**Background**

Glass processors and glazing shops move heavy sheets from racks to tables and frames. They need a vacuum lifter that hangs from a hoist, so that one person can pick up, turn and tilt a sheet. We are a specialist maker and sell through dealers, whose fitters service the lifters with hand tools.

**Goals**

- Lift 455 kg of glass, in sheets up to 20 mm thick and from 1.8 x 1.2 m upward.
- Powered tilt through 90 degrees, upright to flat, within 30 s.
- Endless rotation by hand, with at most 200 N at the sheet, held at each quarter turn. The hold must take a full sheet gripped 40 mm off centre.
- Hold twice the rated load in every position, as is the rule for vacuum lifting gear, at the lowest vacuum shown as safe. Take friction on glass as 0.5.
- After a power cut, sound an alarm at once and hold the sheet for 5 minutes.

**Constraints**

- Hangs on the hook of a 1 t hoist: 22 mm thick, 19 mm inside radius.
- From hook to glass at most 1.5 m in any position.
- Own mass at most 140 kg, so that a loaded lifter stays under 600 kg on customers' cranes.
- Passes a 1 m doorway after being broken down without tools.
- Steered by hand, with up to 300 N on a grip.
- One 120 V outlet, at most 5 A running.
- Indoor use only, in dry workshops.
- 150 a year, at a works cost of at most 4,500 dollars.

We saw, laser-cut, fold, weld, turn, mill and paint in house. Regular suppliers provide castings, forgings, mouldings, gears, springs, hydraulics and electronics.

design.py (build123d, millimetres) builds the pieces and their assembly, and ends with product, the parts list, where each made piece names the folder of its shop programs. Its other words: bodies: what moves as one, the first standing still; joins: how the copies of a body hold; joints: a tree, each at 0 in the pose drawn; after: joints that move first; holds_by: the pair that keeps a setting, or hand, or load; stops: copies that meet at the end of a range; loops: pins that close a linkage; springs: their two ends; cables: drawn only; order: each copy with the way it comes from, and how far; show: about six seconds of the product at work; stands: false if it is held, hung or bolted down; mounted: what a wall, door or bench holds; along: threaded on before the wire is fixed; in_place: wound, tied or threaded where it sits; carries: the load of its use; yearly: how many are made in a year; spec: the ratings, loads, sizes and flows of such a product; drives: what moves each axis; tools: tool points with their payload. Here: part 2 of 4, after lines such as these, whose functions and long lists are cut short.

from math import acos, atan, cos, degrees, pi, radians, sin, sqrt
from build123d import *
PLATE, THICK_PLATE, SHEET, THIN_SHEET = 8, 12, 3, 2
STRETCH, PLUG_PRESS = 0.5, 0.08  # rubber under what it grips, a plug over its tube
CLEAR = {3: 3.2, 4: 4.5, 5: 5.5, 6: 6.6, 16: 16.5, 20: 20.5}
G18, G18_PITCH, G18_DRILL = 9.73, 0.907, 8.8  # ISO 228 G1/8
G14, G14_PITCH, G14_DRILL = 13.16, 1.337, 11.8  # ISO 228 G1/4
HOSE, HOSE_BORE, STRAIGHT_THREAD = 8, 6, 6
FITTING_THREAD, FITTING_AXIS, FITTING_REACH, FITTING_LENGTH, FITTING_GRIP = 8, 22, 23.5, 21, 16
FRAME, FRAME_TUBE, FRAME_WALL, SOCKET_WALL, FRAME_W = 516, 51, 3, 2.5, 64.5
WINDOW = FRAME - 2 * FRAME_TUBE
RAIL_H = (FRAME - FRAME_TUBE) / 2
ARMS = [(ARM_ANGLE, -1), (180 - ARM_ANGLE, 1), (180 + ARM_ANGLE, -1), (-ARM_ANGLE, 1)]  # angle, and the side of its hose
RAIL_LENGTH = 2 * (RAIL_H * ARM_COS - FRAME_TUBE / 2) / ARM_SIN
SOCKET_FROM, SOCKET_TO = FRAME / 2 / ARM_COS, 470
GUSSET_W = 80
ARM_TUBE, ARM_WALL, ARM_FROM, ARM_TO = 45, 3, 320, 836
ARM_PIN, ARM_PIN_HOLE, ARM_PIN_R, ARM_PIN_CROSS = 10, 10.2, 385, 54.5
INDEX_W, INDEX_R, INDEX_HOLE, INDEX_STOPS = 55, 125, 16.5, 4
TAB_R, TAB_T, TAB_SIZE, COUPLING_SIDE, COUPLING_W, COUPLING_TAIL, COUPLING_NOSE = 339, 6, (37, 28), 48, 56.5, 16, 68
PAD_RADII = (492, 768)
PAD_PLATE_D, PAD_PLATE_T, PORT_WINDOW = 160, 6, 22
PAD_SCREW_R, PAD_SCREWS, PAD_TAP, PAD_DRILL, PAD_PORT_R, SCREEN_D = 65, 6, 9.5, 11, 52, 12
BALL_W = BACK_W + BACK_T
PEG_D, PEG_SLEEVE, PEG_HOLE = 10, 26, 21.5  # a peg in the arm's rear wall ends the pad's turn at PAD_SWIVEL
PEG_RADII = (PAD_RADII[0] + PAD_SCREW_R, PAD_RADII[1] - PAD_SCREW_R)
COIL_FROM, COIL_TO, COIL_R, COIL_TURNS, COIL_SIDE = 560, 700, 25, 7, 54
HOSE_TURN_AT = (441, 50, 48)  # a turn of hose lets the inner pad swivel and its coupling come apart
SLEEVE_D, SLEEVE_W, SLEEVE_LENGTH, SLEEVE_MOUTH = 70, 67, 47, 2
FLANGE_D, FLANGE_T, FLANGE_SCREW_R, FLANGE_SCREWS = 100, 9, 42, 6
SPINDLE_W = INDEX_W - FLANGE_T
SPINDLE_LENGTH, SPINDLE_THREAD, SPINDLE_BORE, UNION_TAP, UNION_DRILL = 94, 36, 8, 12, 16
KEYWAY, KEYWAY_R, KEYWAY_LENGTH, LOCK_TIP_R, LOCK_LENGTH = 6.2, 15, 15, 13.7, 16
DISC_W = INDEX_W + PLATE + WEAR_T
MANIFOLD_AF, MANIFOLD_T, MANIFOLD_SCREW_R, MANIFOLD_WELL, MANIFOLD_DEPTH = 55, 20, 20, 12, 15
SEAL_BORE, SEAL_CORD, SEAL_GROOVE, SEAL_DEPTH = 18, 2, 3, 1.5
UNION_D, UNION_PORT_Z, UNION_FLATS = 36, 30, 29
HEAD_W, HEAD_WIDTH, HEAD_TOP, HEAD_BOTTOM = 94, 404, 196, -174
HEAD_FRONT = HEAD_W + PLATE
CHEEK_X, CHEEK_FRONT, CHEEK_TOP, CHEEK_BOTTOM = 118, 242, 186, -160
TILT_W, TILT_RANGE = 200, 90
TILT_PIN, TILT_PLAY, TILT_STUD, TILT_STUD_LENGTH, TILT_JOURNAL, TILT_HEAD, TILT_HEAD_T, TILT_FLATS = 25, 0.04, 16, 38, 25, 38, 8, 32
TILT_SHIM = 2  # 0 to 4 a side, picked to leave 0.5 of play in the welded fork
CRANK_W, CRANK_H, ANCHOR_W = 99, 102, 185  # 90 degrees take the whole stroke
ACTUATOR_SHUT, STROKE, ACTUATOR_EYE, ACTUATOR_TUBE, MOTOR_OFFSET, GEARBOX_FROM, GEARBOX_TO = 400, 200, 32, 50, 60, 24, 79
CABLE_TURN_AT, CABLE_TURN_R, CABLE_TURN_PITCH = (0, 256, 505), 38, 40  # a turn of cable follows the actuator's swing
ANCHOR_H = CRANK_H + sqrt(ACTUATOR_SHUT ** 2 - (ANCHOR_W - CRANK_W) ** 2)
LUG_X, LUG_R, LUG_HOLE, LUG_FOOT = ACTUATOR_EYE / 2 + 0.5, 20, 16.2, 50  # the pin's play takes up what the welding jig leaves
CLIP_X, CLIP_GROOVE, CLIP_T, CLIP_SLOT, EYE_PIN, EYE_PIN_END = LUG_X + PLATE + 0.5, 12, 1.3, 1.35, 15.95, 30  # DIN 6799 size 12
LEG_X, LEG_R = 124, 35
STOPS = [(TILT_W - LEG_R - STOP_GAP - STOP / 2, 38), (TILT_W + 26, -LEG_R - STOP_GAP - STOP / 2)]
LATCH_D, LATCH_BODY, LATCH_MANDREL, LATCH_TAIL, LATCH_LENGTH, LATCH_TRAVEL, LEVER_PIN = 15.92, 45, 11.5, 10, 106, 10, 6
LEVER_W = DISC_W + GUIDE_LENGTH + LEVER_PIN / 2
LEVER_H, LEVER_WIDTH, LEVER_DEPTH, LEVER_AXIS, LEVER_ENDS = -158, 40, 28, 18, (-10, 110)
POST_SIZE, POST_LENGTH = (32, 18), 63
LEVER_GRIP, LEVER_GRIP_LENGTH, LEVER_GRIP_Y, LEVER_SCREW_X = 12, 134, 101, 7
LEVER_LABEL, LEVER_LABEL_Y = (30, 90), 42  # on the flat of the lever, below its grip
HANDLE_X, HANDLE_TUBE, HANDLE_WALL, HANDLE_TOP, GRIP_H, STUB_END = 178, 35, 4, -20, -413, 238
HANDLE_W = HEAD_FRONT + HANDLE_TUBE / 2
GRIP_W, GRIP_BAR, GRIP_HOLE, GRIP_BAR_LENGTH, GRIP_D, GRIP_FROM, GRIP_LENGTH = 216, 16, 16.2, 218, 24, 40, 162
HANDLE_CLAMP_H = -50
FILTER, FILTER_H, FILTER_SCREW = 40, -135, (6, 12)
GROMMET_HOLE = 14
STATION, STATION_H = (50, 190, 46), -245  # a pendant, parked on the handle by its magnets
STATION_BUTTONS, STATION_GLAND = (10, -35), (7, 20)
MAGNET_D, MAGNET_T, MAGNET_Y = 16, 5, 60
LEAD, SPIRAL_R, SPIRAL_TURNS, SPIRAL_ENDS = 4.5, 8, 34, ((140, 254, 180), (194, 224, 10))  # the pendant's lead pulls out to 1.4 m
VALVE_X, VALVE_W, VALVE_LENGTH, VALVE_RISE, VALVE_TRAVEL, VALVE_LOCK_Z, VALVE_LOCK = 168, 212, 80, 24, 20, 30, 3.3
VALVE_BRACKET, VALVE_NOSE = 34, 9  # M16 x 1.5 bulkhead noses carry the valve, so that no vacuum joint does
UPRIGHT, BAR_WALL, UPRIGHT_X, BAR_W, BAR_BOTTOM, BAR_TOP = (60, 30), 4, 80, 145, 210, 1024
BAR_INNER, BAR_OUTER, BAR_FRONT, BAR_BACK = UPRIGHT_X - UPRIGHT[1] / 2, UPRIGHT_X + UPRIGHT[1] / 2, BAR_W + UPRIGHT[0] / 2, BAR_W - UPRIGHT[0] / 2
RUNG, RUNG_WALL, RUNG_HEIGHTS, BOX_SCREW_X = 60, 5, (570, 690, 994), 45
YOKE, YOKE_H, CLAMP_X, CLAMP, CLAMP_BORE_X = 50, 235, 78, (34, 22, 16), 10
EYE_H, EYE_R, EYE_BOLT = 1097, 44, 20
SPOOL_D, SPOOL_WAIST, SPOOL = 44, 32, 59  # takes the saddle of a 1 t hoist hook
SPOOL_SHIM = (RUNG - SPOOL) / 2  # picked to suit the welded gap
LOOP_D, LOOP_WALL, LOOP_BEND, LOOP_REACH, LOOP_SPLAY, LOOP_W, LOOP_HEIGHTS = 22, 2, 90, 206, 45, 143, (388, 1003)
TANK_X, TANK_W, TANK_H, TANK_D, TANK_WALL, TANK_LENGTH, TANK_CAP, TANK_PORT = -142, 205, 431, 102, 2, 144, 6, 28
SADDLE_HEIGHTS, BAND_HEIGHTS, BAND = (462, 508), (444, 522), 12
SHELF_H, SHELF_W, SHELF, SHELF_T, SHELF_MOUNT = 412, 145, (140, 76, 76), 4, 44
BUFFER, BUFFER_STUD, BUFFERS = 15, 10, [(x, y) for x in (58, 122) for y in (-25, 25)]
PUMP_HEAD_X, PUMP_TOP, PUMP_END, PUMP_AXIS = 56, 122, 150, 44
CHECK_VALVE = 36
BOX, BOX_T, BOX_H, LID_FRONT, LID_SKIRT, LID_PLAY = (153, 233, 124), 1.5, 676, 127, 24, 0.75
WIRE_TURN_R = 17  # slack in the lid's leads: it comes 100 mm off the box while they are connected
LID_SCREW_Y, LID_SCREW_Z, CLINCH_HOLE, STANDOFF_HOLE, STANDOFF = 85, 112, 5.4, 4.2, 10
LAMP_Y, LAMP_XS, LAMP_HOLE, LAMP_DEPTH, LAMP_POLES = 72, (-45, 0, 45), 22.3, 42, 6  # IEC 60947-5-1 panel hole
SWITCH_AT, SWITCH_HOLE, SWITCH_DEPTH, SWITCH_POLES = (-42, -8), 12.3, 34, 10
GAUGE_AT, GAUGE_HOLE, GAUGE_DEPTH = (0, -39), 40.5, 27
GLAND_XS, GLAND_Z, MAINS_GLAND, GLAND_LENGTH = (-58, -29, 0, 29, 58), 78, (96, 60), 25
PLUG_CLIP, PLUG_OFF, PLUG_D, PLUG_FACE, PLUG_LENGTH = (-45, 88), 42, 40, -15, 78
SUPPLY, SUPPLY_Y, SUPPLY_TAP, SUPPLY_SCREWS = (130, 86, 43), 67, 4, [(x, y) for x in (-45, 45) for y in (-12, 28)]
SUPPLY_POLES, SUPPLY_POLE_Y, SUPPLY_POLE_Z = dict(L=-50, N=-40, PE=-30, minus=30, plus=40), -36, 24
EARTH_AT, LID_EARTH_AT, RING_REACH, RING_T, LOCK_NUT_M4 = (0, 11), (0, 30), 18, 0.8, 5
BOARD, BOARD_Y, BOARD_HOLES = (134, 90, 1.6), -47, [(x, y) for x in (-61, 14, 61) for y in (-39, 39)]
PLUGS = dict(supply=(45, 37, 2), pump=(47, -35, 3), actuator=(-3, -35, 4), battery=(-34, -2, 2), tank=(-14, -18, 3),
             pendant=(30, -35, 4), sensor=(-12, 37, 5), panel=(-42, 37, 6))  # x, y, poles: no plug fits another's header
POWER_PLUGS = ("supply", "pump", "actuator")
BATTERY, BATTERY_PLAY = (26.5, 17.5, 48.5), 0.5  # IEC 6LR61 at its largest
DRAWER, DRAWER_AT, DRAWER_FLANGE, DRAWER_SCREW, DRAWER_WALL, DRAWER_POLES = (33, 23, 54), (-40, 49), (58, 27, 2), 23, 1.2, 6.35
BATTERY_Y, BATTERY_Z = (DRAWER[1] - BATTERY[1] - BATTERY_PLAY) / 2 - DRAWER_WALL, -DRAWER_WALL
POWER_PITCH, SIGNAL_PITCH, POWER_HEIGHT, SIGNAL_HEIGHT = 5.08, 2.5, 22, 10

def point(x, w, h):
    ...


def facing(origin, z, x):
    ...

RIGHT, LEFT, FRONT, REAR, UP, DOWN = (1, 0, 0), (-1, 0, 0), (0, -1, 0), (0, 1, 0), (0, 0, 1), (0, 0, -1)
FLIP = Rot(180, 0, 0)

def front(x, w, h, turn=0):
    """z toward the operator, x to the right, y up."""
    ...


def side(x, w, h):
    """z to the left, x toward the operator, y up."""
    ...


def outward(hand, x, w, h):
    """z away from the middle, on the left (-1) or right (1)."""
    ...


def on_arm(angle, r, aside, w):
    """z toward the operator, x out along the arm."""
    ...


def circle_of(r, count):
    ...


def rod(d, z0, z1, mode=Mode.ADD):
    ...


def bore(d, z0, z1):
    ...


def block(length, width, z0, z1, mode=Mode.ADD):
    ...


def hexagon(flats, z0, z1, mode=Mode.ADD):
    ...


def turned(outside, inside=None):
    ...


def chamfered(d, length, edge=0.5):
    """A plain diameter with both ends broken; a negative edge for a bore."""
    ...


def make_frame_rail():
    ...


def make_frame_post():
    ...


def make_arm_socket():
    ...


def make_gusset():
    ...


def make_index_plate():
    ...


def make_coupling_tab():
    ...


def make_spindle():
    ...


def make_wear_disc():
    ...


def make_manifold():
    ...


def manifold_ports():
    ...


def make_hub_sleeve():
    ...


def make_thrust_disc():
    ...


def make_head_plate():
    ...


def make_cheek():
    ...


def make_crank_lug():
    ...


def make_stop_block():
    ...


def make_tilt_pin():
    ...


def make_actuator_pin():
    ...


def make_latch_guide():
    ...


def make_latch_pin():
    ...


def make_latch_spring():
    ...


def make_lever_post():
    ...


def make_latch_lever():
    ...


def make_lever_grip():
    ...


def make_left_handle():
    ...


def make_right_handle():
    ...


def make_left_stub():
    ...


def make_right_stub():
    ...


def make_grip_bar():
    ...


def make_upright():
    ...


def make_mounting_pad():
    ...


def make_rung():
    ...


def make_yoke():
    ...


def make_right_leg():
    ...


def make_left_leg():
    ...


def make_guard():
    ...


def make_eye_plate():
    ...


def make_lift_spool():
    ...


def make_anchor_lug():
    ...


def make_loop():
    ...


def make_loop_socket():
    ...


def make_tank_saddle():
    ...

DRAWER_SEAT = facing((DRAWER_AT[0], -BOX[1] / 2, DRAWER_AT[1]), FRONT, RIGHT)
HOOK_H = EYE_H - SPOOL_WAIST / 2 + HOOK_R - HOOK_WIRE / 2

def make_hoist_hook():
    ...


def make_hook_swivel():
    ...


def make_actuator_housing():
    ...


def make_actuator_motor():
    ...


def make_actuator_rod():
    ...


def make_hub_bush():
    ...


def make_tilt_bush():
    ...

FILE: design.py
# Bought units: vacuum

def hose_socket(mouth):
    bore(HOSE + 0.2, mouth - FITTING_GRIP, mouth)


def make_straight_fitting():
    with BuildPart() as fitting:
        rod(G18, -STRAIGHT_THREAD, 0)
        hexagon(14, 0, 5)
        rod(13.8, 5, FITTING_LENGTH - 2.5)
        rod(12, 6, FITTING_LENGTH)  # release collar
        Hole(HOSE_BORE / 2)
        hose_socket(FITTING_LENGTH)
    return fitting.part


def swivel_fitting(*ways):
    with BuildPart() as fitting:
        rod(G18, -FITTING_THREAD, 0)
        hexagon(13, 0, 12)
        rod(12, 12, FITTING_AXIS)
        block(15, 15, FITTING_AXIS - 7.5, FITTING_AXIS + 7.5)
        with Locations(*[facing((0, 0, FITTING_AXIS), way, REAR) for way in ways]):
            rod(14, 0, FITTING_REACH - 2.5)
            rod(12, 0, FITTING_REACH)  # release collar
            hose_socket(FITTING_REACH)
            bore(HOSE_BORE, 0, FITTING_REACH)
        bore(HOSE_BORE + 0.5, -FITTING_THREAD, FITTING_AXIS + 4)
    return fitting.part


def make_elbow_fitting():
    return swivel_fitting(RIGHT)


def make_tee_fitting():
    return swivel_fitting(RIGHT, LEFT)


def make_pad_screen():
    with BuildPart() as screen:
        rod(SCREEN_D, -2, 0)
        with GridLocations(2.4, 2.4, 3, 3):
            block(1.8, 1.8, -2, 0, Mode.SUBTRACT)  # 60 mesh gauze
    return screen.part


def make_coupling_socket():
    with BuildPart() as socket:
        rod(12, -COUPLING_TAIL, 0)
        rod(16, -12, 0)
        hexagon(20, 0, 10)
        rod(19, 10, 22)
        rod(22, 22, 42)  # release sleeve
        Hole(HOSE_BORE / 2)
        bore(9, 24, 42)
        bore(10, 24, 34)
        bore(10, 37, 42)  # the locking balls lie between
        bore(HOSE + 0.2, -COUPLING_TAIL, FITTING_GRIP - COUPLING_TAIL)
    return socket.part


def make_coupling_plug():
    with BuildPart() as plug:
        rod(9, 24, 42)
        rod(10, 24, 34)
        rod(10, 37, 42)
        hexagon(15, 42, 50)
        rod(14, 50, COUPLING_NOSE)
        Hole(HOSE_BORE / 2, 2 * COUPLING_NOSE)
        hose_socket(COUPLING_NOSE)
    return plug.part


def make_union_rotor():
    with BuildPart() as rotor:
        rod(G14, -9, 0)
        hexagon(19, 0, 7)
        rod(12, 7, 22)
        rod(18, 11, 16)  # bearing
        Hole(HOSE_BORE / 2)
    return rotor.part


UNION_PORTS = [facing((k * UNION_FLATS / 2, 0, UNION_PORT_Z), (k, 0, 0), REAR) for k in (-1, 1)]


def make_union_housing():
    with BuildPart() as housing:
        rod(UNION_D, 7.5, 39)
        chamfer(housing.edges().filter_by(GeomType.CIRCLE), 1)
        block(UNION_FLATS, 40, 0, 40, Mode.INTERSECT)
        bore(12.04, 0, 22.05)
        bore(18.04, 10.98, 16.02)
        bore(HOSE_BORE + 0.5, 0, UNION_PORT_Z + 4)
        with Locations(*UNION_PORTS):
            bore(G18, -9, 0)
            bore(HOSE_BORE, -UNION_FLATS / 2, 0)
    return housing.part


FILTER_PORTS = [facing((k * FILTER / 2, 0, FILTER / 2), (k, 0, 0), FRONT) for k in (-1, 1)]
FILTER_SCREWS = [(k * FILTER_SCREW[0], FILTER_SCREW[1]) for k in (-1, 1)]
FILTER_BOWL = facing((0, -14, FILTER / 2), FRONT, RIGHT)


def make_filter_head():
    with BuildPart() as head:
        with Locations((0, 2)):
            block(FILTER, 32, 0, FILTER)
        fillet(head.edges().filter_by(Axis.Y), 5)
        with Locations(*FILTER_PORTS):
            bore(G18, -10, 0)
            bore(HOSE_BORE, -14, 0)
        with Locations(FILTER_BOWL), Locations((-6, 0), (6, 0)):
            bore(HOSE_BORE + 1, -18, 0)
        with Locations(*FILTER_SCREWS):
            Hole(CLEAR[4] / 2)
    return head.part


def make_filter_bowl():
    with BuildPart() as bowl:
        rod(32, 0, 40)
        fillet(bowl.edges().group_by(Axis.Z)[-1], 6)
        bore(26, 0, 35)
    return bowl.part


VALVE_LOCK_AT = facing((0, 0, VALVE_LOCK_Z), RIGHT, REAR)
VALVE_PORTS = [Pos(0, 0, -VALVE_NOSE) * FLIP, Pos(0, 0, VALVE_LENGTH + VALVE_NOSE)]


def make_valve_body():
    with BuildPart() as body:
        rod(22, 0, VALVE_LENGTH)
        hexagon(24, 0, 14)
        hexagon(24, VALVE_LENGTH - 12, VALVE_LENGTH)
        with Locations(*VALVE_PORTS):
            rod(16, -VALVE_NOSE, 0)
            bore(G18, -10, 0)
        Hole(HOSE_BORE / 2)
        with Locations(VALVE_LOCK_AT):
            bore(7.1, 7 - VALVE_LOCK, 12)
            bore(8.6, 7 - VALVE_LOCK, 8)
    return body.part


def make_valve_sleeve():
    with BuildPart() as sleeve:
        rod(34, 14 + VALVE_TRAVEL, VALVE_LENGTH - 12)
        chamfer(sleeve.edges().filter_by(GeomType.CIRCLE), 1.5)
        bore(22.1, 0, VALVE_LENGTH)
    return sleeve.part


def make_valve_lock():
    with BuildPart() as button:
        rod(7, 7, 13.5)
        rod(8.5, 7, 8)
    return button.part


def make_vacuum_pump():
    with BuildPart() as pump:
        with Locations((PUMP_HEAD_X, 0)):
            block(68, 72, 10, 88)  # crankcase
            block(74, 76, 100, PUMP_TOP)  # diaphragm head
        fillet(pump.edges().filter_by(Axis.Z), 8)
        with Locations((82, 0)):
            block(104, 68, 0, 12)  # foot
        with Locations((PUMP_HEAD_X, 0)):
            rod(62, 88, 100)
            with GridLocations(56, 58, 2, 2):
                rod(8, PUMP_TOP, PUMP_TOP + 3)  # head screws
            with Locations((22, 0)):
                rod(12, PUMP_TOP, PUMP_TOP + 12)  # exhaust silencer
            bore(G18, PUMP_TOP - 12, PUMP_TOP)
        with Locations(facing((0, 0, PUMP_AXIS), RIGHT, REAR)):
            rod(70, PUMP_HEAD_X, PUMP_END)  # motor
        fillet(pump.faces().sort_by(Axis.X)[-1].edges(), 10)
        with Locations(*BUFFERS):
            bore(4, 0, BUFFER_STUD + 1)
    return pump.part


def make_pump_buffer():
    with BuildPart() as buffer:
        rod(BUFFER, 0, BUFFER)
        rod(4, -BUFFER_STUD, BUFFER + BUFFER_STUD)
    return buffer.part


def make_check_valve():
    with BuildPart() as valve:
        rod(G18, -FITTING_THREAD, 0)
        hexagon(16, 0, 18)
        rod(14, 18, CHECK_VALVE)
        Hole(HOSE_BORE / 2)
        hose_socket(CHECK_VALVE)
    return valve.part


def band_outline(grow):
    """Runs taut round the tank and three corners of the left upright."""
    r = 2 * BAR_WALL
    corners = [(-BAR_INNER - r, BAR_FRONT - r), (-BAR_INNER - r, BAR_BACK + r), (r - BAR_OUTER, BAR_BACK + r)]
    rounds = [(Vector(0, 0), TANK_D / 2 + grow)] + [(Vector(x - TANK_X, TANK_W - w), r + grow) for x, w in corners]
    points = []
    for (a, ra), (b, rb) in zip(rounds, rounds[1:] + rounds[:1]):
        out = (b - a).normalized().rotate(Axis.Z, -degrees(acos((ra - rb) / (b - a).length)))
        points += [a + out * ra, b + out * rb]
    with BuildSketch() as outline:
        Polygon(*points, align=None)
        for centre, radius in rounds:
            with Locations(centre):
                Circle(radius)
    return outline.sketch


def make_tank_band():
    with BuildPart() as band:
        extrude(band_outline(0.7), BAND)
        with Locations(Rot(0, 0, 205) * facing((TANK_D / 2 + 5, 0, BAND / 2), REAR, RIGHT)):
            block(10, BAND, -10, 10)  # worm housing
            rod(8, 10, 17)
        extrude(band_outline(0), BAND, mode=Mode.SUBTRACT)
    return band.part


def make_gauge_case():
    with BuildPart() as case:
        rod(48, 0, 7)
        fillet(case.edges().group_by(Axis.Z)[-1], 2)
        rod(40, -GAUGE_DEPTH, 0)
        bore(40, 3, 7)
        bore(2, 0, 3)
        with PolarLocations(17, 11, -45, 297):
            block(4, 0.8, 2.7, 3, Mode.SUBTRACT)  # ticks
        bore(G18, -GAUGE_DEPTH, 10 - GAUGE_DEPTH)
    return case.part


def make_gauge_needle():
    with BuildPart() as needle:
        with BuildSketch(Plane.XY.offset(3)):
            Polygon((-1.5, -6), (1.5, -6), (0.5, 16), (-0.5, 16), align=None)
            Circle(3)
        extrude(amount=1)
        rod(2, 0, 3)  # arbor
    return needle.part


def make_gauge_window():
    with BuildPart() as window:
        rod(40, 5, 6.5)
    return window.part


def make_vacuum_switch():
    with BuildPart() as switch:
        block(30, 30, 2, 40)
        fillet(switch.edges().filter_by(Axis.Z), 3)
        rod(HOSE + 0.2, -FITTING_GRIP, 2)  # plug-in stem
        bore(4, -FITTING_GRIP, 4)
    return switch.part


def make_tank_switch():
    with BuildPart() as switch:
        rod(24, 7, 34)
        fillet(switch.edges().group_by(Axis.Z)[-1], 3)
        hexagon(17, 0, 7)
        rod(G18, -FITTING_THREAD, 0)
        bore(4, -FITTING_THREAD, 4)
    return switch.part


def make_drain_plug():
    with BuildPart() as plug:
        turned(chamfered(14, 3))
        rod(G18, -FITTING_THREAD, 0)
        hexagon(5, -2, 3, Mode.SUBTRACT)
    return plug.part


# Bought units: electrics

def make_power_supply():
    with BuildPart() as supply:
        block(*SUPPLY[:2], 0, SUPPLY[2])
        with Locations((0, -SUPPLY[1] / 2)):
            block(SUPPLY[0], 28, SUPPLY_POLE_Z - 2, SUPPLY[2], Mode.SUBTRACT)
        with Locations(*[(x, SUPPLY_POLE_Y) for x in SUPPLY_POLES.values()]):
            rod(7, SUPPLY_POLE_Z - 2, SUPPLY_POLE_Z)  # terminal screws
        with Locations((0, 8)), GridLocations(9, 0, 13, 1):
            block(4, 52, SUPPLY[2] - 1, SUPPLY[2], Mode.SUBTRACT)  # vents
        with Locations(*SUPPLY_SCREWS):
            bore(4, 0, SUPPLY_TAP)
    return supply.part


def panel_body():
    rod(22, -20, 0)
    rod(20, 4 - LAMP_DEPTH, -20)
    with GridLocations(2 * LAMP_POLES, 0, 2, 1):
        block(5, 6, -LAMP_DEPTH, 4 - LAMP_DEPTH)  # terminals


def make_signal_lamp():
    with BuildPart() as lamp:
        rod(25, 0, 12)
        fillet(lamp.edges().group_by(Axis.Z)[-1], 6)
        rod(29, 0, 4)
        panel_body()
    return lamp.part


def make_buzzer():
    with BuildPart() as buzzer:
        rod(29, 0, 10)
        fillet(buzzer.edges().group_by(Axis.Z)[-1], 2)
        with PolarLocations(7, 6):
            bore(3, 7, 10)
        panel_body()
    return buzzer.part


def make_mains_switch():
    with BuildPart() as switch:
        block(18, 34, 6 - SWITCH_DEPTH, -BOX_T)
        rod(12, -BOX_T, 8)
        with GridLocations(0, 2 * SWITCH_POLES, 1, 2):
            block(6.3, 3, -SWITCH_DEPTH, 6 - SWITCH_DEPTH)  # tabs
        with Locations(Pos(0, 0, 6) * Rot(-10, 0, 0)):
            rod(5, 0, 18)
    return switch.part


def plug_sizes(name):
    """Poles, pitch, depth and height."""
    return (PLUGS[name][2], *((POWER_PITCH, 8.5, POWER_HEIGHT) if name in POWER_PLUGS else (SIGNAL_PITCH, 5.8, SIGNAL_HEIGHT)))


def board_plug(name):
    poles, pitch, depth, height = plug_sizes(name)
    with BuildPart() as plug:
        block(poles * pitch + 1, depth, 0, height)
        with Locations((0, depth / 2)):
            block(pitch, 2, height / 3, height)  # key and latch
        with GridLocations(pitch, 0, poles, 1):
            block(0.75 * pitch, 0.75 * pitch, height - 1, height, Mode.SUBTRACT)
    return plug.part


def make_battery_holder():
    width, height, depth = DRAWER
    with BuildPart() as holder:
        block(*DRAWER_FLANGE[:2], 0, DRAWER_FLANGE[2])
        fillet(holder.edges().filter_by(Axis.Z), 3)
        block(width, height, -depth, 0)
        block(width - 2 * DRAWER_WALL, height - 2 * DRAWER_WALL, DRAWER_WALL - depth, DRAWER_FLANGE[2], Mode.SUBTRACT)
        block(width, 6, -12, -8, Mode.SUBTRACT)  # windows for the tray's catches
        with Locations((0, BATTERY_Y)), GridLocations(2 * DRAWER_POLES, 0, 2, 1):
            block(4, 3, -depth - 3, BATTERY_Z - BATTERY[2])  # sprung contacts and their tags
        with GridLocations(2 * DRAWER_SCREW, 0, 2, 1):
            Hole(CLEAR[4] / 2)
    return holder.part


def make_battery_tray():
    width, height = (size - 2 * DRAWER_WALL - 0.2 for size in DRAWER[:2])
    face = DRAWER_FLANGE[2]
    with BuildPart() as drawer:
        block(*DRAWER[:2], face, face + 2)
        fillet(drawer.edges().filter_by(Axis.Z), 2)
        block(20, 3, face + 2, face + 8)  # finger tab
        block(width, height, BATTERY_Z - BATTERY[2] - DRAWER_WALL, face)
        block(width + 1.2, 5, -11, -8)  # catches
        with Locations((0, BATTERY_Y)):
            block(BATTERY[0] + BATTERY_PLAY, BATTERY[1] + BATTERY_PLAY, BATTERY_Z - BATTERY[2] - BATTERY_PLAY, BATTERY_Z, Mode.SUBTRACT)
            block(22, 10, -DRAWER[2], BATTERY_Z, Mode.SUBTRACT)  # the contacts pass here
    return drawer.part


def make_alarm_battery():
    with BuildPart() as battery:
        block(*BATTERY[:2], 0, BATTERY[2] - 2.3)
        fillet(battery.edges().filter_by(Axis.Z), 2.2)
        with Locations((DRAWER_POLES, 0)):
            rod(5.8, 0, BATTERY[2])
        with Locations((-DRAWER_POLES, 0)):
            rod(8.6, 0, BATTERY[2])
    return battery.part


def make_ring_terminal():
    with BuildPart() as ring:
        rod(8, 0, RING_T)
        with Locations((6, 0)):
            block(10, 4, 0, RING_T)
        with Locations(facing((0, 0, 2.4), RIGHT, REAR)):
            rod(4.5, 8, RING_REACH)
        bore(4.3, 0, 1)
    return ring.part


def make_cable_gland():
    with BuildPart() as gland:
        rod(20, 6, GLAND_LENGTH)
        fillet(gland.edges().group_by(Axis.Z)[-1], 4)
        rod(16, -8, 6)
        hexagon(19, 0, 4)
        Hole(HOSE / 2 + 0.1)
    return gland.part


def make_grommet():
    with BuildPart() as grommet:
        turned([(18, -2), (18, 0), (GROMMET_HOLE, 0), (GROMMET_HOLE, THICK_PLATE), (18, THICK_PLATE), (18, THICK_PLATE + 2)],
               [(9, -2), (9, THICK_PLATE + 2)])
    return grommet.part


def make_line_clamp():
    with BuildPart() as clamp:
        block(*CLAMP[:2], 0, CLAMP[2])
        fillet(clamp.edges().filter_by(Axis.Y).group_by(Axis.Z)[-1], 5)
        Hole(CLEAR[4] / 2)
        with Locations(*[facing((k * CLAMP_BORE_X, 0, CLAMP[2] / 2), REAR, RIGHT) for k in (-1, 1)]):
            Hole(HOSE / 2 + 0.1)
    return clamp.part


def cord_end(way, mode):
    """NEMA 5-15: two blades and an earth pin, or their slots."""
    with BuildPart() as end:
        turned([(PLUG_D - 2, 0), (PLUG_D, 1), (PLUG_D, 48), (26, 62), (18, PLUG_LENGTH)])
        bore(HOSE + 0.2, PLUG_LENGTH - FITTING_GRIP, PLUG_LENGTH)
        with Locations((-3, -6.35), (-3, 6.35)):
            block(6.35, 1.5, 0, way * 16, mode)
        with Locations((8.9, 0)):
            rod(4.8, 0, way * 20, mode)
    return end.part


def make_mains_plug():
    return cord_end(-1, Mode.ADD)


def make_cord_connector():
    return cord_end(1, Mode.SUBTRACT)


def make_plug_clip():
    with BuildPart() as clip:
        with BuildSketch(Plane.XZ):
            Rectangle(22, PLUG_OFF, align=(Align.CENTER, Align.MIN))
            with Locations((0, PLUG_OFF)):
                Circle(PLUG_D / 2 + 2.5)
                Circle(PLUG_D / 2, mode=Mode.SUBTRACT)
                Rectangle(PLUG_D - 6, PLUG_D, align=(Align.CENTER, Align.MIN), mode=Mode.SUBTRACT)
        extrude(amount=8, both=True)
        bore(CLEAR[4], 0, PLUG_OFF)
        bore(9, 3, PLUG_OFF)
    return clip.part


STATION_MAGNETS = [facing((-STATION[0] / 2, k * MAGNET_Y, HANDLE_TUBE / 2), RIGHT, UP) for k in (-1, 1)]


def make_button_station():
    with BuildPart() as station:
        block(*STATION[:2], 0, STATION[2])
        fillet(station.edges(), 5)
        with Locations(*[(0, y) for y in STATION_BUTTONS]):
            rod(29, STATION[2], STATION[2] + 4)  # guard rings
            bore(23, STATION[2], STATION[2] + 4)
        with Locations(facing((STATION_GLAND[0], STATION[1] / 2, STATION_GLAND[1]), REAR, RIGHT)):
            rod(18, 0, FITTING_GRIP)
            bore(LEAD + 0.2, 0, FITTING_GRIP)
        with Locations(*STATION_MAGNETS):
            bore(MAGNET_D, 0, MAGNET_T)
    return station.part


def make_station_magnet():
    with BuildPart() as magnet:
        rod(MAGNET_D, 0, MAGNET_T)
    return magnet.part


def make_tilt_button():
    with BuildPart() as button:
        rod(22, 0, 4)
        fillet(button.edges().group_by(Axis.Z)[-1], 1.5)
    return button.part


def make_stop_button():
    with BuildPart() as button:
        rod(30, 8, 17)
        fillet(button.edges().group_by(Axis.Z)[-1], 5)
        rod(20, 0, 8)
    return button.part


# Bought: grips, plugs and fasteners

def make_hand_grip():
    with BuildPart() as grip:
        turned(chamfered(GRIP_D, GRIP_LENGTH, 1.5), [(GRIP_BAR - STRETCH, 0), (GRIP_BAR - STRETCH, GRIP_LENGTH)])
    return grip.part


def make_grip_cap():
    with BuildPart() as cap:
        rod(30, -16, 4)
        fillet(cap.edges().filter_by(GeomType.CIRCLE), 4)
        bore(GRIP_BAR - STRETCH, -16, 0)
    return cap.part


def tube_plug(width, height, wall):
    with BuildPart() as plug:
        with BuildSketch():
            RectangleRounded(width, height, 2 * wall)
        extrude(amount=4)
        fillet(plug.edges().group_by(Axis.Z)[-1], 2)
        with BuildSketch():
            RectangleRounded(width - 2 * wall + PLUG_PRESS, height - 2 * wall + PLUG_PRESS, wall + PLUG_PRESS)
            Rectangle(width - 2 * wall - 5, height - 2 * wall - 5, mode=Mode.SUBTRACT)
        extrude(amount=-11)
    return plug.part


def make_arm_plug():
    return tube_plug(ARM_TUBE, ARM_TUBE, ARM_WALL)


def make_handle_plug():
    return tube_plug(HANDLE_TUBE, HANDLE_TUBE, HANDLE_WALL)


def make_upright_plug():
    return tube_plug(*UPRIGHT[::-1], BAR_WALL)


def make_arm_pin():
    with BuildPart() as pin:
        turned([(ARM_PIN - 1.6, -60), (ARM_PIN, -58), (ARM_PIN, 0), (18, 0), (18, 3), (16, 4)])
        with Locations(Pos(0, 0, -ARM_PIN_CROSS) * Rot(0, 90, 0)):
            Hole(1.6)
    return pin.part


def make_r_clip():
    wire, length, loop, bend, y = 2.5, 45, 6, 5, 8
    grip = (ARM_PIN + wire) / 2 + 0.05
    x = sqrt((grip + bend) ** 2 - y ** 2)
    eye = -x - sqrt((bend + loop) ** 2 - (y - loop) ** 2)
    f, g, tip = loop / (loop + bend), grip / (grip + bend), length + eye - loop - wire / 2
    with BuildPart() as clip:
        with BuildLine():
            run = Line((tip, 0), (eye, 0))
            for end in ((eye - f * (x + eye), loop + f * (y - loop)), (-g * x, g * y), (g * x, g * y), (x + 0.77 * bend, y - 0.64 * bend)):
                run = TangentArc(run @ 1, end, tangent=run % 1)
        with BuildSketch(Plane.YZ.offset(tip)):
            Circle(wire / 2)
        sweep()
    return clip.part


def warning_label(length, width):
    with BuildPart() as label:
        block(length, width, 0, 0.5)
    return label.part


def dowel(d, length):
    with BuildPart() as pin:
        turned(chamfered(d, length, d / 10))
    return pin.part


def make_pin_clip():
    with BuildPart() as clip:
        with BuildSketch():
            Circle(11.5)
            Circle(CLIP_GROOVE / 2, mode=Mode.SUBTRACT)
            Rectangle(24, 10.45, align=(Align.MIN, Align.CENTER), mode=Mode.SUBTRACT)
        extrude(amount=CLIP_T)
    return clip.part


def make_o_ring():
    with BuildPart() as ring:
        Torus((SEAL_BORE + SEAL_CORD) / 2, SEAL_CORD / 2)
    return ring.part


def shank(d, length):
    turned([(d - 1, -length), (d, 0.5 - length), (d, 0)])


def button_screw(d, length):
    head, height, key = {3: (5.7, 1.65, 2), 4: (7.6, 2.2, 2.5), 5: (9.5, 2.75, 3), 6: (10.5, 3.3, 4)}[d]
    with BuildPart() as screw:
        rod(head, 0, height)
        fillet(screw.edges().group_by(Axis.Z)[-1], 0.8 * height)
        shank(d, length)
        hexagon(key, 0.4 * height, height, Mode.SUBTRACT)
    return screw.part


def cap_screw(d, length):
    head, key = {4: (7, 3), 6: (10, 5)}[d]
    with BuildPart() as screw:
        rod(head, 0, d)
        chamfer(screw.edges().group_by(Axis.Z)[-1], d / 10)
        shank(d, length)
        hexagon(key, d / 2, d, Mode.SUBTRACT)
    return screw.part


def make_lock_screw():
    with BuildPart() as screw:
        shank(6, LOCK_LENGTH)
        hexagon(3, -4, 0, Mode.SUBTRACT)
    return screw.part


def make_eye_bolt():
    with BuildPart() as bolt:
        turned(chamfered(35, 12.5, 2.5))
        hexagon(30, 0, 12.5, Mode.INTERSECT)
        shank(EYE_BOLT, 110)
    return bolt.part


def hex_nut(d, flats, height, collar=0):
    with BuildPart() as nut:
        hexagon(flats, 0, height)
        if collar:
            turned([(0.94 * flats, height), (0.8 * flats, height + collar)])
        Hole(d / 2)
    return nut.part


def plain_ring(inside, outside, length):
    with BuildPart() as ring:
        rod(outside, 0, length)
        Hole(inside / 2)
    return ring.part


def make_clinch_nut():
    with BuildPart() as nut:
        rod(7.9, 0, 2)
        rod(CLINCH_HOLE, -0.9, 0)
        Hole(2)
    return nut.part


def make_earth_stud():
    with BuildPart() as stud:
        turned([(4, 0), (4, 15.5), (3, 16)])
    return stud.part


# Where the copies stand

HANDS = (-1, 1)
PADS = [on_arm(a, r, 0, 0) * Rot(0, 0, 90 - 90 * s) for a, s in ARMS for r in PAD_RADII]  # y toward the hose
PEGS = [on_arm(a, r, 0, BALL_W + PAD_PLATE_T) for a, _ in ARMS for r in PEG_RADII]
PLATE_HOLES = [p * Pos(*q, BALL_W + PAD_PLATE_T) for p in PADS for q in circle_of(PAD_SCREW_R, PAD_SCREWS)]
PLATE_SCREWS = [p for p in PLATE_HOLES if all((p.position - peg.position).length > PEG_D for peg in PEGS)]  # the peg takes the sixth hole
PAD_PORTS = [p * Pos(0, PAD_PORT_R, BALL_W) for p in PADS]
PAD_TEES = [p * Rot(0, 0, 90 - 90 * s) for p, (_, s) in zip(PAD_PORTS[::2], ARMS)]  # x outward
PAD_ELBOWS = [p * Rot(0, 0, 90 + 90 * s) for p, (_, s) in zip(PAD_PORTS[1::2], ARMS)]  # x inward
COUPLINGS = [on_arm(a, TAB_R + TAB_T, s * COUPLING_SIDE, COUPLING_W) * facing((0, 0, 0), RIGHT, (0, s, 0)) for a, s in ARMS]
ARM_PINS = [on_arm(a, ARM_PIN_R, 0, FRAME_W + FRAME_TUBE / 2) for a, _ in ARMS]
AT_SPINDLE = front(0, SPINDLE_W, 0)
AT_UNION = AT_SPINDLE * Pos(0, 0, SPINDLE_LENGTH)
ANCHOR, CRANK = point(0, ANCHOR_W, ANCHOR_H), point(0, CRANK_W, CRANK_H)
ROD_WAY = (CRANK - ANCHOR).normalized()
AT_ACTUATOR = facing(ANCHOR, ROD_WAY, Vector(RIGHT).cross(ROD_WAY))
EYE_PINS = [facing(p, RIGHT, REAR) for p in (ANCHOR, CRANK)]
AT_LEVER = facing(point(0, LEVER_W + LEVER_AXIS, LEVER_H), REAR, LEFT)
GRIPS = [outward(k, HANDLE_X - HANDLE_TUBE / 2 + HANDLE_WALL, GRIP_W, GRIP_H) for k in HANDS]
AT_FILTER = front(HANDLE_X, HEAD_FRONT + HANDLE_TUBE, FILTER_H)
AT_STATION = front(HANDLE_X + (HANDLE_TUBE + STATION[0]) / 2, HEAD_FRONT, STATION_H)
STUB_TOP = GRIP_H + HANDLE_TUBE / 2
AT_VALVE = outward(1, VALVE_X, VALVE_W, STUB_TOP + PLATE + VALVE_RISE)
MOUNTS = [facing(point(BAR_OUTER, SHELF_W, SHELF_H + SHELF_MOUNT), RIGHT, UP), Pos(point(VALVE_X + VALVE_LENGTH / 2, VALVE_W, STUB_TOP))]
CLAMPS = [*[front(k * CLAMP_X, BAR_FRONT + YOKE, YOKE_H) for k in HANDS], front(HANDLE_X, HEAD_FRONT + HANDLE_TUBE, HANDLE_CLAMP_H)]
LOOP_ROOTS = [[Pos(point(k * BAR_OUTER, LOOP_W, h)) * Rot(0, 0, -90 + k * (90 - LOOP_SPLAY)) for h in LOOP_HEIGHTS] for k in HANDS]
AT_TANK = Pos(point(TANK_X, TANK_W, TANK_H))
TANK_PORTS = [AT_TANK * Pos(0, k * TANK_PORT) * end for end in (Pos(0, 0, -TANK_CAP) * FLIP, Pos(0, 0, TANK_LENGTH + TANK_CAP)) for k in HANDS]
AT_SHELF = Pos(point(BAR_OUTER + PLATE, SHELF_W, SHELF_H))
AT_PUMP = AT_SHELF * Pos(0, 0, SHELF_T + BUFFER)
AT_CHECK = AT_PUMP * Pos(PUMP_HEAD_X, 0, PUMP_TOP)
AT_BOX = front(0, BAR_FRONT, BOX_H)
AT_PANEL = AT_BOX * Pos(-LID_PLAY, 0, LID_FRONT)
AT_SUPPLY = AT_BOX * Pos(0, SUPPLY_Y, BOX_T)
AT_BOARD = AT_BOX * Pos(0, BOARD_Y, STANDOFF)
ON_BOARD = {name: AT_BOARD * Pos(x, y, BOARD[2]) for name, (x, y, _) in PLUGS.items()}
AT_DRAWER = AT_BOX * DRAWER_SEAT
DRAWER_FIXINGS = [AT_DRAWER * Pos(k * DRAWER_SCREW, 0) for k in HANDS]
LAMPS = [AT_PANEL * Pos(x, LAMP_Y) for x in LAMP_XS]
AT_SWITCH, AT_GAUGE = AT_PANEL * Pos(*SWITCH_AT), AT_PANEL * Pos(*GAUGE_AT)
GAUGE_TEE = AT_GAUGE * Pos(0, 0, -GAUGE_DEPTH) * FLIP
AT_SENSOR = GAUGE_TEE * facing((FITTING_REACH, 0, FITTING_AXIS), RIGHT, UP)
BEHIND_SHEET = Pos(0, 0, -BOX_T) * FLIP


def on_wall(hand, y, z):
    return AT_BOX * facing((hand * BOX[0] / 2, y, z), (hand, 0, 0), UP)


GLANDS = [*[AT_BOX * facing((x, -BOX[1] / 2, GLAND_Z), FRONT, UP) for x in GLAND_XS], on_wall(1, *MAINS_GLAND)]
LID_FIXINGS = [on_wall(k, j * LID_SCREW_Y, LID_SCREW_Z) for k in HANDS for j in HANDS]
AT_CLIP = on_wall(1, *PLUG_CLIP)
AT_PLUG = AT_BOX * facing((BOX[0] / 2 + PLUG_OFF, PLUG_FACE, PLUG_CLIP[1]), REAR, RIGHT)
STUDS = [AT_BOX * Pos(*EARTH_AT), AT_PANEL * Pos(*LID_EARTH_AT) * FLIP]
OVER_EARTH = STUDS[0] * Pos(0, 0, BOX_T + RING_T + LOCK_NUT_M4)  # the mains earth lies on bare metal under a nut of its own
RINGS = [STUDS[0] * Pos(0, 0, BOX_T), OVER_EARTH * Rot(0, 0, 180), STUDS[1] * Pos(0, 0, BOX_T), OVER_EARTH * Pos(0, 0, RING_T)]
STRAIGHTS = [*[AT_SPINDLE * p for p in manifold_ports()], AT_UNION * UNION_PORTS[1], AT_FILTER * FILTER_PORTS[0]]
ELBOWS = dict(
    union=AT_UNION * UNION_PORTS[0] * Rot(0, 0, -90),  # its mouth lies by the tilt axis, so that tilting only slackens the hose
    filter=AT_FILTER * FILTER_PORTS[1] * Rot(0, 0, -40),
    valve_out=AT_VALVE * VALVE_PORTS[0] * Rot(0, 0, 90),
    valve_in=AT_VALVE * VALVE_PORTS[1] * Rot(0, 0, -90),
    tank_out=TANK_PORTS[0],
    tank_in=TANK_PORTS[3] * Rot(0, 0, 90))


# Hoses and wires

def via(body, place, at=(0, 0, 0), way=UP):
    """A point of a line and its heading, both given in a copy's own coordinates."""
    spot = (place * Pos(at)).position
    return [body, list(spot), list(((place * Pos(Vector(at) + Vector(way))).position - spot).normalized())]


def free(body, x, w, h, way):
    """A point in the open; its heading is in x, w and h too."""
    return [body, list(point(x, w, h)), list(Vector(way[0], -way[1], way[2]).normalized())]


def back(points):
    return [[body, at, [-v for v in way]] for body, at, way in points[::-1]]


def out_of(body, place, mouth):
    return [via(body, place, (0, 0, z)) for z in (mouth - FITTING_GRIP, mouth)]


def out_of_elbow(body, place, way=RIGHT):
    return out_of(body, place * facing((0, 0, FITTING_AXIS), way, REAR), FITTING_REACH)


def out_of_gland(k):
    return [via("lift bar", GLANDS[k], (0, 0, z)) for z in (-8, GLAND_LENGTH)]


def down_clamp(k, hand):
    return [via("head" if k == 2 else "lift bar", CLAMPS[k], (hand * CLAMP_BORE_X, j * CLAMP[1] / 2, CLAMP[2] / 2), FRONT) for j in (1, -1)]


def coil(angle, s):
    place, steps = on_arm(angle, 0, s * COIL_SIDE, BALL_W + FITTING_AXIS + COIL_R), 6 * COIL_TURNS
    lead = (COIL_TO - COIL_FROM) / (2 * pi * COIL_TURNS - 2 * pi / 3)
    turns = [2 * pi * k / 6 for k in range(1, steps)]
    return [via("frame", place, (COIL_FROM + lead * (t - turns[0]), s * COIL_R * sin(t), -COIL_R * cos(t)), (lead, s * COIL_R * cos(t), COIL_R * sin(t))) for t in turns]


def slack_turn(body, place, r, pitch):
    """The line runs along x, curls once toward y, and passes itself a pitch further along z."""
    lead = pitch / (2 * pi)
    return [via(body, place, (r * sin(t), r * (1 - cos(t)), lead * (t - pi)), (r * cos(t), r * sin(t), lead)) for t in (k * pi / 2 for k in range(5))]


def spiral():
    start, end = (point(*p) for p in SPIRAL_ENDS)
    place, steps = Plane(start, z_dir=end - start).location, 6 * SPIRAL_TURNS
    lead = (end - start).length / (2 * pi * SPIRAL_TURNS)
    turns = [2 * pi * k / 6 for k in range(steps + 1)]
    return [via("lift bar", place, (SPIRAL_R * cos(t), SPIRAL_R * sin(t), lead * t), (-SPIRAL_R * sin(t), SPIRAL_R * cos(t), lead)) for t in turns]


def pole(name):
    return [via("lift bar", AT_SUPPLY, (SUPPLY_POLES[name], SUPPLY_POLE_Y, SUPPLY_POLE_Z))]


def into_board(name, pin=None):
    poles, pitch, _, height = plug_sizes(name)
    return [via("lift bar", ON_BOARD[name], ((pin - (poles + 1) / 2) * pitch if pin else 0, 0, height), DOWN)]


def from_ring(k):
    return [via("lift bar", RINGS[k], (RING_REACH, 0, 2.4), RIGHT)]

def from_switch(k):
    return [via("lift bar", AT_SWITCH, (0, k * SWITCH_POLES, -SWITCH_DEPTH), DOWN)]


def from_lamp(k, hand):
    return [via("lift bar", LAMPS[k], (hand * LAMP_POLES, 0, -LAMP_DEPTH), DOWN)]


def mains_core(k):
    return [via("lift bar", GLANDS[-1], (*circle_of(1.8, 3)[k], -8), DOWN)]


def in_box(at, way):
    return [via("lift bar", AT_BOX, at, way)]


def turn_in_box(at, way, toward, pitch, r=WIRE_TURN_R):
    return slack_turn("lift bar", AT_BOX * facing(at, Vector(way).cross(Vector(toward)), way), r, pitch)


def line(d, finish, *runs):
    return {"d": d, "finish": finish, "through": [p for run in runs for p in run]}


RED_HOSE, CLEAR_HOSE, BLACK, ORANGE, EARTH = "#9c1f24 plastic", "#c9c58f plastic", "black rubber", "#f08a3c plastic", "#58a832 plastic"
BAR, HEAD = "lift bar", "head"
HOSES = [
    # manifold to coupling, coupling to inner pad, and the coil on to the outer pad
    *[line(HOSE, RED_HOSE, out_of("frame", fitting, FITTING_LENGTH), [via("frame", on_arm(a, 255, s * COUPLING_SIDE, 31), way=RIGHT)],
           back(out_of("frame", coupling * FLIP, COUPLING_TAIL))) for (a, s), fitting, coupling in zip(ARMS, STRAIGHTS, COUPLINGS)],
    *[line(HOSE, RED_HOSE, out_of("frame", COUPLINGS[k], COUPLING_NOSE),
           slack_turn(f"pad {2 * k + 1}", on_arm(a, HOSE_TURN_AT[0], s * HOSE_TURN_AT[1], HOSE_TURN_AT[2]) * Rot(90 - 90 * s, 0, 0), COIL_R, -2 * s * HOSE),
           back(out_of_elbow(f"pad {2 * k + 1}", PAD_TEES[k], LEFT))) for k, (a, s) in enumerate(ARMS)],
    *[line(HOSE, RED_HOSE, out_of_elbow(f"pad {2 * k + 1}", PAD_TEES[k]), coil(*arm), back(out_of_elbow(f"pad {2 * k + 2}", PAD_ELBOWS[k]))) for k, arm in enumerate(ARMS)],
    # union to filter
    line(HOSE, CLEAR_HOSE, out_of(HEAD, STRAIGHTS[4], FITTING_LENGTH), [free(HEAD, 74, 162, -40, DOWN), free(HEAD, 74, 157, -103, DOWN), free(HEAD, 106, 157, FILTER_H, RIGHT)],
         back(out_of(HEAD, STRAIGHTS[5], FITTING_LENGTH))),
    # filter to slide valve
    line(HOSE, BLACK, out_of_elbow(HEAD, ELBOWS["filter"]), [free(HEAD, 180, 206, -250, (-0.55, 0.15, -1))], back(out_of_elbow(HEAD, ELBOWS["valve_out"]))),
    # tank to slide valve, with a bow across the tilt axis
    line(HOSE, CLEAR_HOSE, out_of_elbow(BAR, ELBOWS["tank_out"]), [free(BAR, -68, 228, 350, DOWN)], down_clamp(0, 1),
         [free(BAR, -36, 222, 194, RIGHT), free(BAR, 50, 222, 194, RIGHT), free(BAR, 132, 246, 90, (0.4, 0, -1))], down_clamp(2, -1),
         [free(HEAD, 205, 196, -130, (0.5, 0.4, -1))], back(out_of_elbow(HEAD, ELBOWS["valve_in"]))),
    # tank to check valve and pump
    line(HOSE, CLEAR_HOSE, out_of_elbow(BAR, ELBOWS["tank_in"]), [free(BAR, -96, 109, 612, RIGHT), free(BAR, 96, 109, 624, RIGHT)],
         back(out_of(BAR, AT_CHECK, CHECK_VALVE))),
    # gauge and vacuum switch to union, with a bow across the tilt axis
    line(HOSE, CLEAR_HOSE, out_of_elbow(BAR, GAUGE_TEE, LEFT), turn_in_box((GLAND_XS[0], -73, GLAND_Z + 5), FRONT, RIGHT, -12, COIL_R), out_of_gland(0),
         [free(BAR, -84, 250, 385, (-0.1, -0.1, -1))], down_clamp(0, -1), [free(BAR, -60, 282, 70, (0.25, -0.1, -1))], back(out_of_elbow(HEAD, ELBOWS["union"])))]
WIRES = [
    line(8, ORANGE, out_of(BAR, AT_PLUG * FLIP, PLUG_LENGTH), [free(BAR, 80, 215, 480, (-0.5, -0.4, -1)), free(BAR, 50, 205, 380, DOWN)], down_clamp(1, -1),
         [free(BAR, 120, 270, 125, (0.7, 0.1, -1)), free(HEAD, 275, 270, -65, (1, 0, -1)), free(HEAD, 590, 270, -290, (1, 0, -0.4)), free(HEAD, 960, 270, -350, RIGHT)]),
    line(8, BLACK, out_of(BAR, AT_PLUG, PLUG_LENGTH), [free(BAR, 100, 258, 808, (-0.1, -0.1, 1)), free(BAR, 128, 246, 840, (1, -0.3, 0)), free(BAR, 156, 234, 806, (0, -0.2, -1)),
                                                         free(BAR, 122, 235, 772, LEFT)], back(out_of_gland(-1))),
    # live through the breaker switch, neutral, earths
    line(2.5, BLACK, mains_core(0), in_box((-38, 100, 62), LEFT), in_box((-68, 70, 62), FRONT), in_box((-56, 22, 66), (1, -2, 0.5)), back(from_switch(1))),
    line(2.5, BLACK, from_switch(-1), turn_in_box((-62, 2, 52), REAR, UP, -4), back(pole("L"))),
    line(2.5, "white plastic", mains_core(1), in_box((-15, 60, 62), (-1, -1, 0)), in_box((-40, 31, 40), DOWN), back(pole("N"))),
    line(2.5, EARTH, mains_core(2), in_box((45, 50, 54), FRONT), in_box((34, 11, 22), DOWN), back(from_ring(0))),
    line(2.5, EARTH, from_ring(1), in_box((-32, 9, 20), UP), in_box((-31, 19, 42), REAR), back(pole("PE"))),
    line(2.5, EARTH, from_ring(2), in_box((34, 26, 104), DOWN), turn_in_box((34, 20, 80), DOWN, (1, 1, 0), -4, COIL_R), in_box((30, 8, 25), DOWN), back(from_ring(3))),
    # 24 V to the board
    line(2.8, "red plastic", pole("plus"), in_box((42, 10, 48), FRONT), into_board("supply", 1)),
    line(2.8, BLACK, pole("minus"), in_box((38, 10, 54), (0.4, -1, 0)), into_board("supply", 2)),
    # actuator, pendant, pump
    line(8, BLACK, [via("actuator", AT_ACTUATOR, (-MOTOR_OFFSET, 0, GEARBOX_FROM - 10), DOWN)],
         slack_turn(BAR, facing(point(*CABLE_TURN_AT), RIGHT, UP), CABLE_TURN_R, CABLE_TURN_PITCH)[1:-1],
         back(out_of_gland(2)), in_box((-2, -82, 52), DOWN), into_board("actuator")),
    line(LEAD, BLACK, [via(HEAD, AT_STATION, (STATION_GLAND[0], STATION[1] / 2 + y, STATION_GLAND[1]), REAR) for y in (0, FITTING_GRIP)],
         [free(BAR, 212, 212, -30, (0.3, -0.3, 1))], back(spiral()), back(down_clamp(1, 1)), [free(BAR, 50, 250, 440, (-0.3, 0.1, 1))], back(out_of_gland(3)),
         in_box((30, -82, 52), DOWN), into_board("pendant")),
    line(7, BLACK, [via(BAR, AT_PUMP, (PUMP_HEAD_X - 14, -36, 40), FRONT)], [free(BAR, 95, 245, 485, (-1, 0.4, 0.4))], back(out_of_gland(4)),
         in_box((50, -82, 52), (-0.2, 0, -1)), into_board("pump")),
    # pad and tank vacuum switches, alarm battery
    line(4, BLACK, [via(BAR, AT_SENSOR, (0, 15, 26), REAR)], turn_in_box((20, -4, 70), LEFT, UP, -5), into_board("sensor")),
    line(5, BLACK, [via(BAR, TANK_PORTS[2], (12, 0, 24), RIGHT)], [free(BAR, -98, 256, 560, (0.1, 0.3, -1)), free(BAR, -58, 274, 505, RIGHT)], back(out_of_gland(1)),
         in_box((-22, -84, 70), (0.5, 1, -0.5)), in_box((-14, -65, 45), DOWN), into_board("tank")),
    *[line(1.4, finish, [via(BAR, AT_DRAWER, (k * DRAWER_POLES, BATTERY_Y, -DRAWER[2] - 3), DOWN)], in_box((DRAWER_AT[0] + 3 + 3 * k, -49 - 2 * k, 39), DOWN), into_board("battery", pin))
      for pin, k, finish in ((1, 1, "red plastic"), (2, -1, BLACK))],
    # green lamp, red lamp and buzzer: a feed and a return each, one wire to a contact
    *[line(1.6, "blue plastic", from_lamp(k, -1), turn_in_box((LAMP_XS[k] / 2 - 26, 34, 64), FRONT, UP, 2), into_board("panel", 2 * k + 1)) for k in range(3)],
    *[line(1.6, BLACK, from_lamp(k, 1), turn_in_box((LAMP_XS[k] / 2 - 18, 34, 68), FRONT, UP, 2), into_board("panel", 2 * k + 2)) for k in range(3)]]


def copies(piece, places):
    return [place * piece for place in places]


if __name__ == "__main__":
    lamp, screw_m4, screw_m6, long_screw = make_signal_lamp(), button_screw(4, 8), button_screw(6, 14), cap_screw(4, 45)
    screw_m5, nut_m4, lock_nut = button_screw(5, 12), hex_nut(4, 7, 3.2, LOCK_NUT_M4 - 3.2), hex_nut(16, 22, 5)
    assembly = Compound(children=[
        Pos(point(0, BAR_W, HOOK_H)) * make_hook_swivel(),  # Hook swivel-1
        Pos(point(0, BAR_W, HOOK_H)) * make_hoist_hook(),  # Hoist hook-1
        *copies(make_upright(), [facing(point(k * UPRIGHT_X, BAR_W, BAR_BOTTOM), RIGHT, UP) for k in HANDS]),  # Upright
        *copies(make_mounting_pad(), MOUNTS),  # Mounting pad
        *copies(make_rung(), [front(-BAR_INNER, BAR_W, h) for h in RUNG_HEIGHTS]),  # Rung
        front(-LEG_X, BAR_FRONT + YOKE / 2, YOKE_H) * make_yoke(),  # Yoke-1
        facing(point(-LEG_X - THICK_PLATE, TILT_W, 0), RIGHT, REAR) * make_left_leg(),  # Left leg-1
        side(LEG_X + THICK_PLATE, TILT_W, 0) * make_right_leg(),  # Right leg-1
        front(0, BAR_FRONT + 10, YOKE_H - YOKE / 2) * make_guard(),  # Guard-1
        *copies(make_eye_plate(), [front(0, w, EYE_H) for w in (BAR_FRONT, BAR_BACK - PLATE)]),  # Eye plate
        *copies(make_anchor_lug(), [side(x, ANCHOR_W, ANCHOR_H) for x in (-LUG_X, LUG_X + PLATE)]),  # Anchor lug
        *copies(make_loop(), [roots[0] for roots in LOOP_ROOTS]),  # Loop
        *copies(make_loop_socket(), [root * Rot(90 + 90 * k, 0, 0) for k, roots in zip(HANDS, LOOP_ROOTS) for root in roots]),  # Loop socket
        *copies(make_tank_saddle(), [Pos(point(TANK_X, TANK_W, h)) for h in SADDLE_HEIGHTS]),  # Tank saddle
        *copies(make_upright_plug(), [Pos(point(k * UPRIGHT_X, BAR_W, BAR_TOP)) for k in HANDS]),  # Upright plug
        front(0, BAR_W - SPOOL / 2, EYE_H) * make_lift_spool(),  # Lift spool-1
        *copies(plain_ring(EYE_BOLT + 0.1, 28, SPOOL_SHIM), [front(0, w, EYE_H) for w in (BAR_BACK, BAR_FRONT - SPOOL_SHIM)]),  # Spool shim
        front(0, BAR_FRONT + PLATE, EYE_H) * make_eye_bolt(),  # Spool bolt-1
        front(0, BAR_BACK - PLATE, EYE_H) * FLIP * hex_nut(EYE_BOLT, 30, 18, 6),  # Spool nut-1
        *copies(make_tilt_bush(), [outward(k, LEG_X, TILT_W, 0) * FLIP for k in HANDS]),  # Tilt bush

        AT_ACTUATOR * make_actuator_housing(),  # Actuator housing-1
        AT_ACTUATOR * make_actuator_motor(),  # Actuator motor-1
        AT_ACTUATOR * make_actuator_rod(),  # Actuator rod-1
        *copies(make_actuator_pin(), EYE_PINS),  # Actuator pin
        *copies(make_pin_clip(), [p * Pos(0, 0, z) for p in EYE_PINS for z in (-CLIP_X - CLIP_T, CLIP_X)]),  # Pin clip

        front(0, DISC_W + PLATE, 0) * Rot(0, 180, 0) * make_thrust_disc(),  # Thrust disc-1
        front(0, SLEEVE_W, 0) * make_hub_sleeve(),  # Hub sleeve-1
        front(0, HEAD_W, 0) * make_head_plate(),  # Head plate-1
        *copies(make_cheek(), [side(x, TILT_W, 0) for x in (THICK_PLATE - CHEEK_X, CHEEK_X)]),  # Cheek
        *copies(make_crank_lug(), [side(x, CRANK_W, CRANK_H) for x in (-LUG_X, LUG_X + PLATE)]),  # Crank lug
        *copies(make_stop_block(), [outward(k, CHEEK_X, *p) for k in HANDS for p in STOPS]),  # Stop block
        *copies(make_tilt_pin(), [outward(k, CHEEK_X, TILT_W, 0) for k in HANDS]),  # Tilt pin
        *copies(plain_ring(TILT_PIN + 0.1, 35, TILT_SHIM), [outward(k, CHEEK_X, TILT_W, 0) for k in HANDS]),  # Tilt shim
        *copies(plain_ring(17, 30, 3), [outward(k, CHEEK_X - THICK_PLATE, TILT_W, 0) * FLIP for k in HANDS]),  # Tilt washer
        *copies(hex_nut(TILT_STUD, 24, 14.8, 4.8), [outward(k, CHEEK_X - THICK_PLATE - 3, TILT_W, 0) * FLIP for k in HANDS]),  # Tilt nut
        *copies(make_hub_bush(), [front(0, SLEEVE_W + SLEEVE_LENGTH, 0), front(0, SLEEVE_W, 0) * FLIP]),  # Hub bush
        front(0, DISC_W, -INDEX_R) * make_latch_guide(),  # Latch guide-1
        front(0, HEAD_FRONT, LEVER_H) * make_lever_post(),  # Lever post-1
        front(0, INDEX_W, -INDEX_R) * make_latch_pin(),  # Latch pin-1
        front(0, INDEX_W + LATCH_BODY, -INDEX_R) * make_latch_spring(),  # Latch spring-1
        AT_LEVER * make_latch_lever(),  # Latch lever-1
        AT_LEVER * Pos(0, LEVER_GRIP_Y, -LEVER_GRIP / 2) * make_lever_grip(),  # Lever grip-1
        AT_LEVER * Pos(0, LEVER_LABEL_Y) * FLIP * warning_label(*LEVER_LABEL),  # Lever label-1
        *copies(screw_m5, [AT_LEVER * Pos(k * LEVER_SCREW_X, LEVER_GRIP_Y, THIN_SHEET) for k in HANDS]),  # Grip screw
        *copies(plain_ring(6.4, 12, 1.6), [outward(k, POST_SIZE[0] / 2, LEVER_W, LEVER_H) for k in HANDS]),  # Lever washer
        side(LEVER_WIDTH / 2, LEVER_W, LEVER_H) * dowel(LEVER_PIN, LEVER_WIDTH),  # Lever pin-1
        side(LEVER_WIDTH / 2, LEVER_W, -INDEX_R) * dowel(LEVER_PIN, LEVER_WIDTH),  # Cross pin-1
        facing(point(-HANDLE_X, HANDLE_W, HANDLE_TOP), LEFT, DOWN) * make_left_handle(),  # Left handle-1
        facing(point(HANDLE_X, HANDLE_W, HANDLE_TOP), LEFT, DOWN) * make_right_handle(),  # Right handle-1
        side(-HANDLE_X, HANDLE_W, GRIP_H) * make_left_stub(),  # Left stub-1
        side(HANDLE_X, HANDLE_W, GRIP_H) * make_right_stub(),  # Right stub-1
        *copies(make_grip_bar(), GRIPS),  # Grip bar
        *copies(make_hand_grip(), [p * Pos(0, 0, GRIP_FROM) for p in GRIPS]),  # Hand grip
        *copies(make_grip_cap(), [p * Pos(0, 0, GRIP_BAR_LENGTH) for p in GRIPS]),  # Grip cap
        *copies(make_handle_plug(), [*[Pos(point(k * HANDLE_X, HANDLE_W, HANDLE_TOP)) for k in HANDS], *[front(k * HANDLE_X, STUB_END, GRIP_H) for k in HANDS]]),  # Handle plug

        front(0, INDEX_W, 0) * make_index_plate(),  # Index plate-1
        *copies(make_frame_post(), [front(k * RAIL_H, FRAME_W, -WINDOW / 2, 90) for k in HANDS]),  # Frame post
        *copies(make_frame_rail(), [on_arm(a, -RAIL_LENGTH / 2, RAIL_H, FRAME_W) for a in (0, 180)]),  # Frame rail
        *copies(make_arm_socket(), [on_arm(a, SOCKET_FROM, 0, FRAME_W) * Rot(90 + 90 * s, 0, 0) for a, s in ARMS]),  # Arm socket
        *copies(make_gusset(), [front(0, GUSSET_W, 0, a) * Rot(90 + 90 * s, 0, 0) * Pos(FRAME / 2, WINDOW / 2, -SHEET / 2) for a, (_, s) in zip((0, 180, 180, 0), ARMS)]),  # Gusset
        *copies(make_coupling_tab(), [p * Pos(0, 0, -TAB_T) for p in COUPLINGS]),  # Coupling tab
        *copies(make_coupling_socket(), COUPLINGS),  # Coupling socket
        *copies(make_coupling_plug(), COUPLINGS),  # Coupling plug
        AT_SPINDLE * make_spindle(),  # Spindle-1
        *copies(cap_screw(6, 16), [AT_SPINDLE * Pos(*p) * FLIP for p in circle_of(FLANGE_SCREW_R, FLANGE_SCREWS)]),  # Spindle screw
        AT_SPINDLE * make_manifold(),  # Manifold-1
        AT_SPINDLE * Pos(0, 0, -SEAL_DEPTH / 2) * make_o_ring(),  # Manifold seal-1
        *copies(cap_screw(4, 25), [AT_SPINDLE * Pos(0, k * MANIFOLD_SCREW_R, -MANIFOLD_T) * FLIP for k in HANDS]),  # Manifold screw
        front(0, INDEX_W + PLATE, 0) * make_wear_disc(),  # Wear disc-1
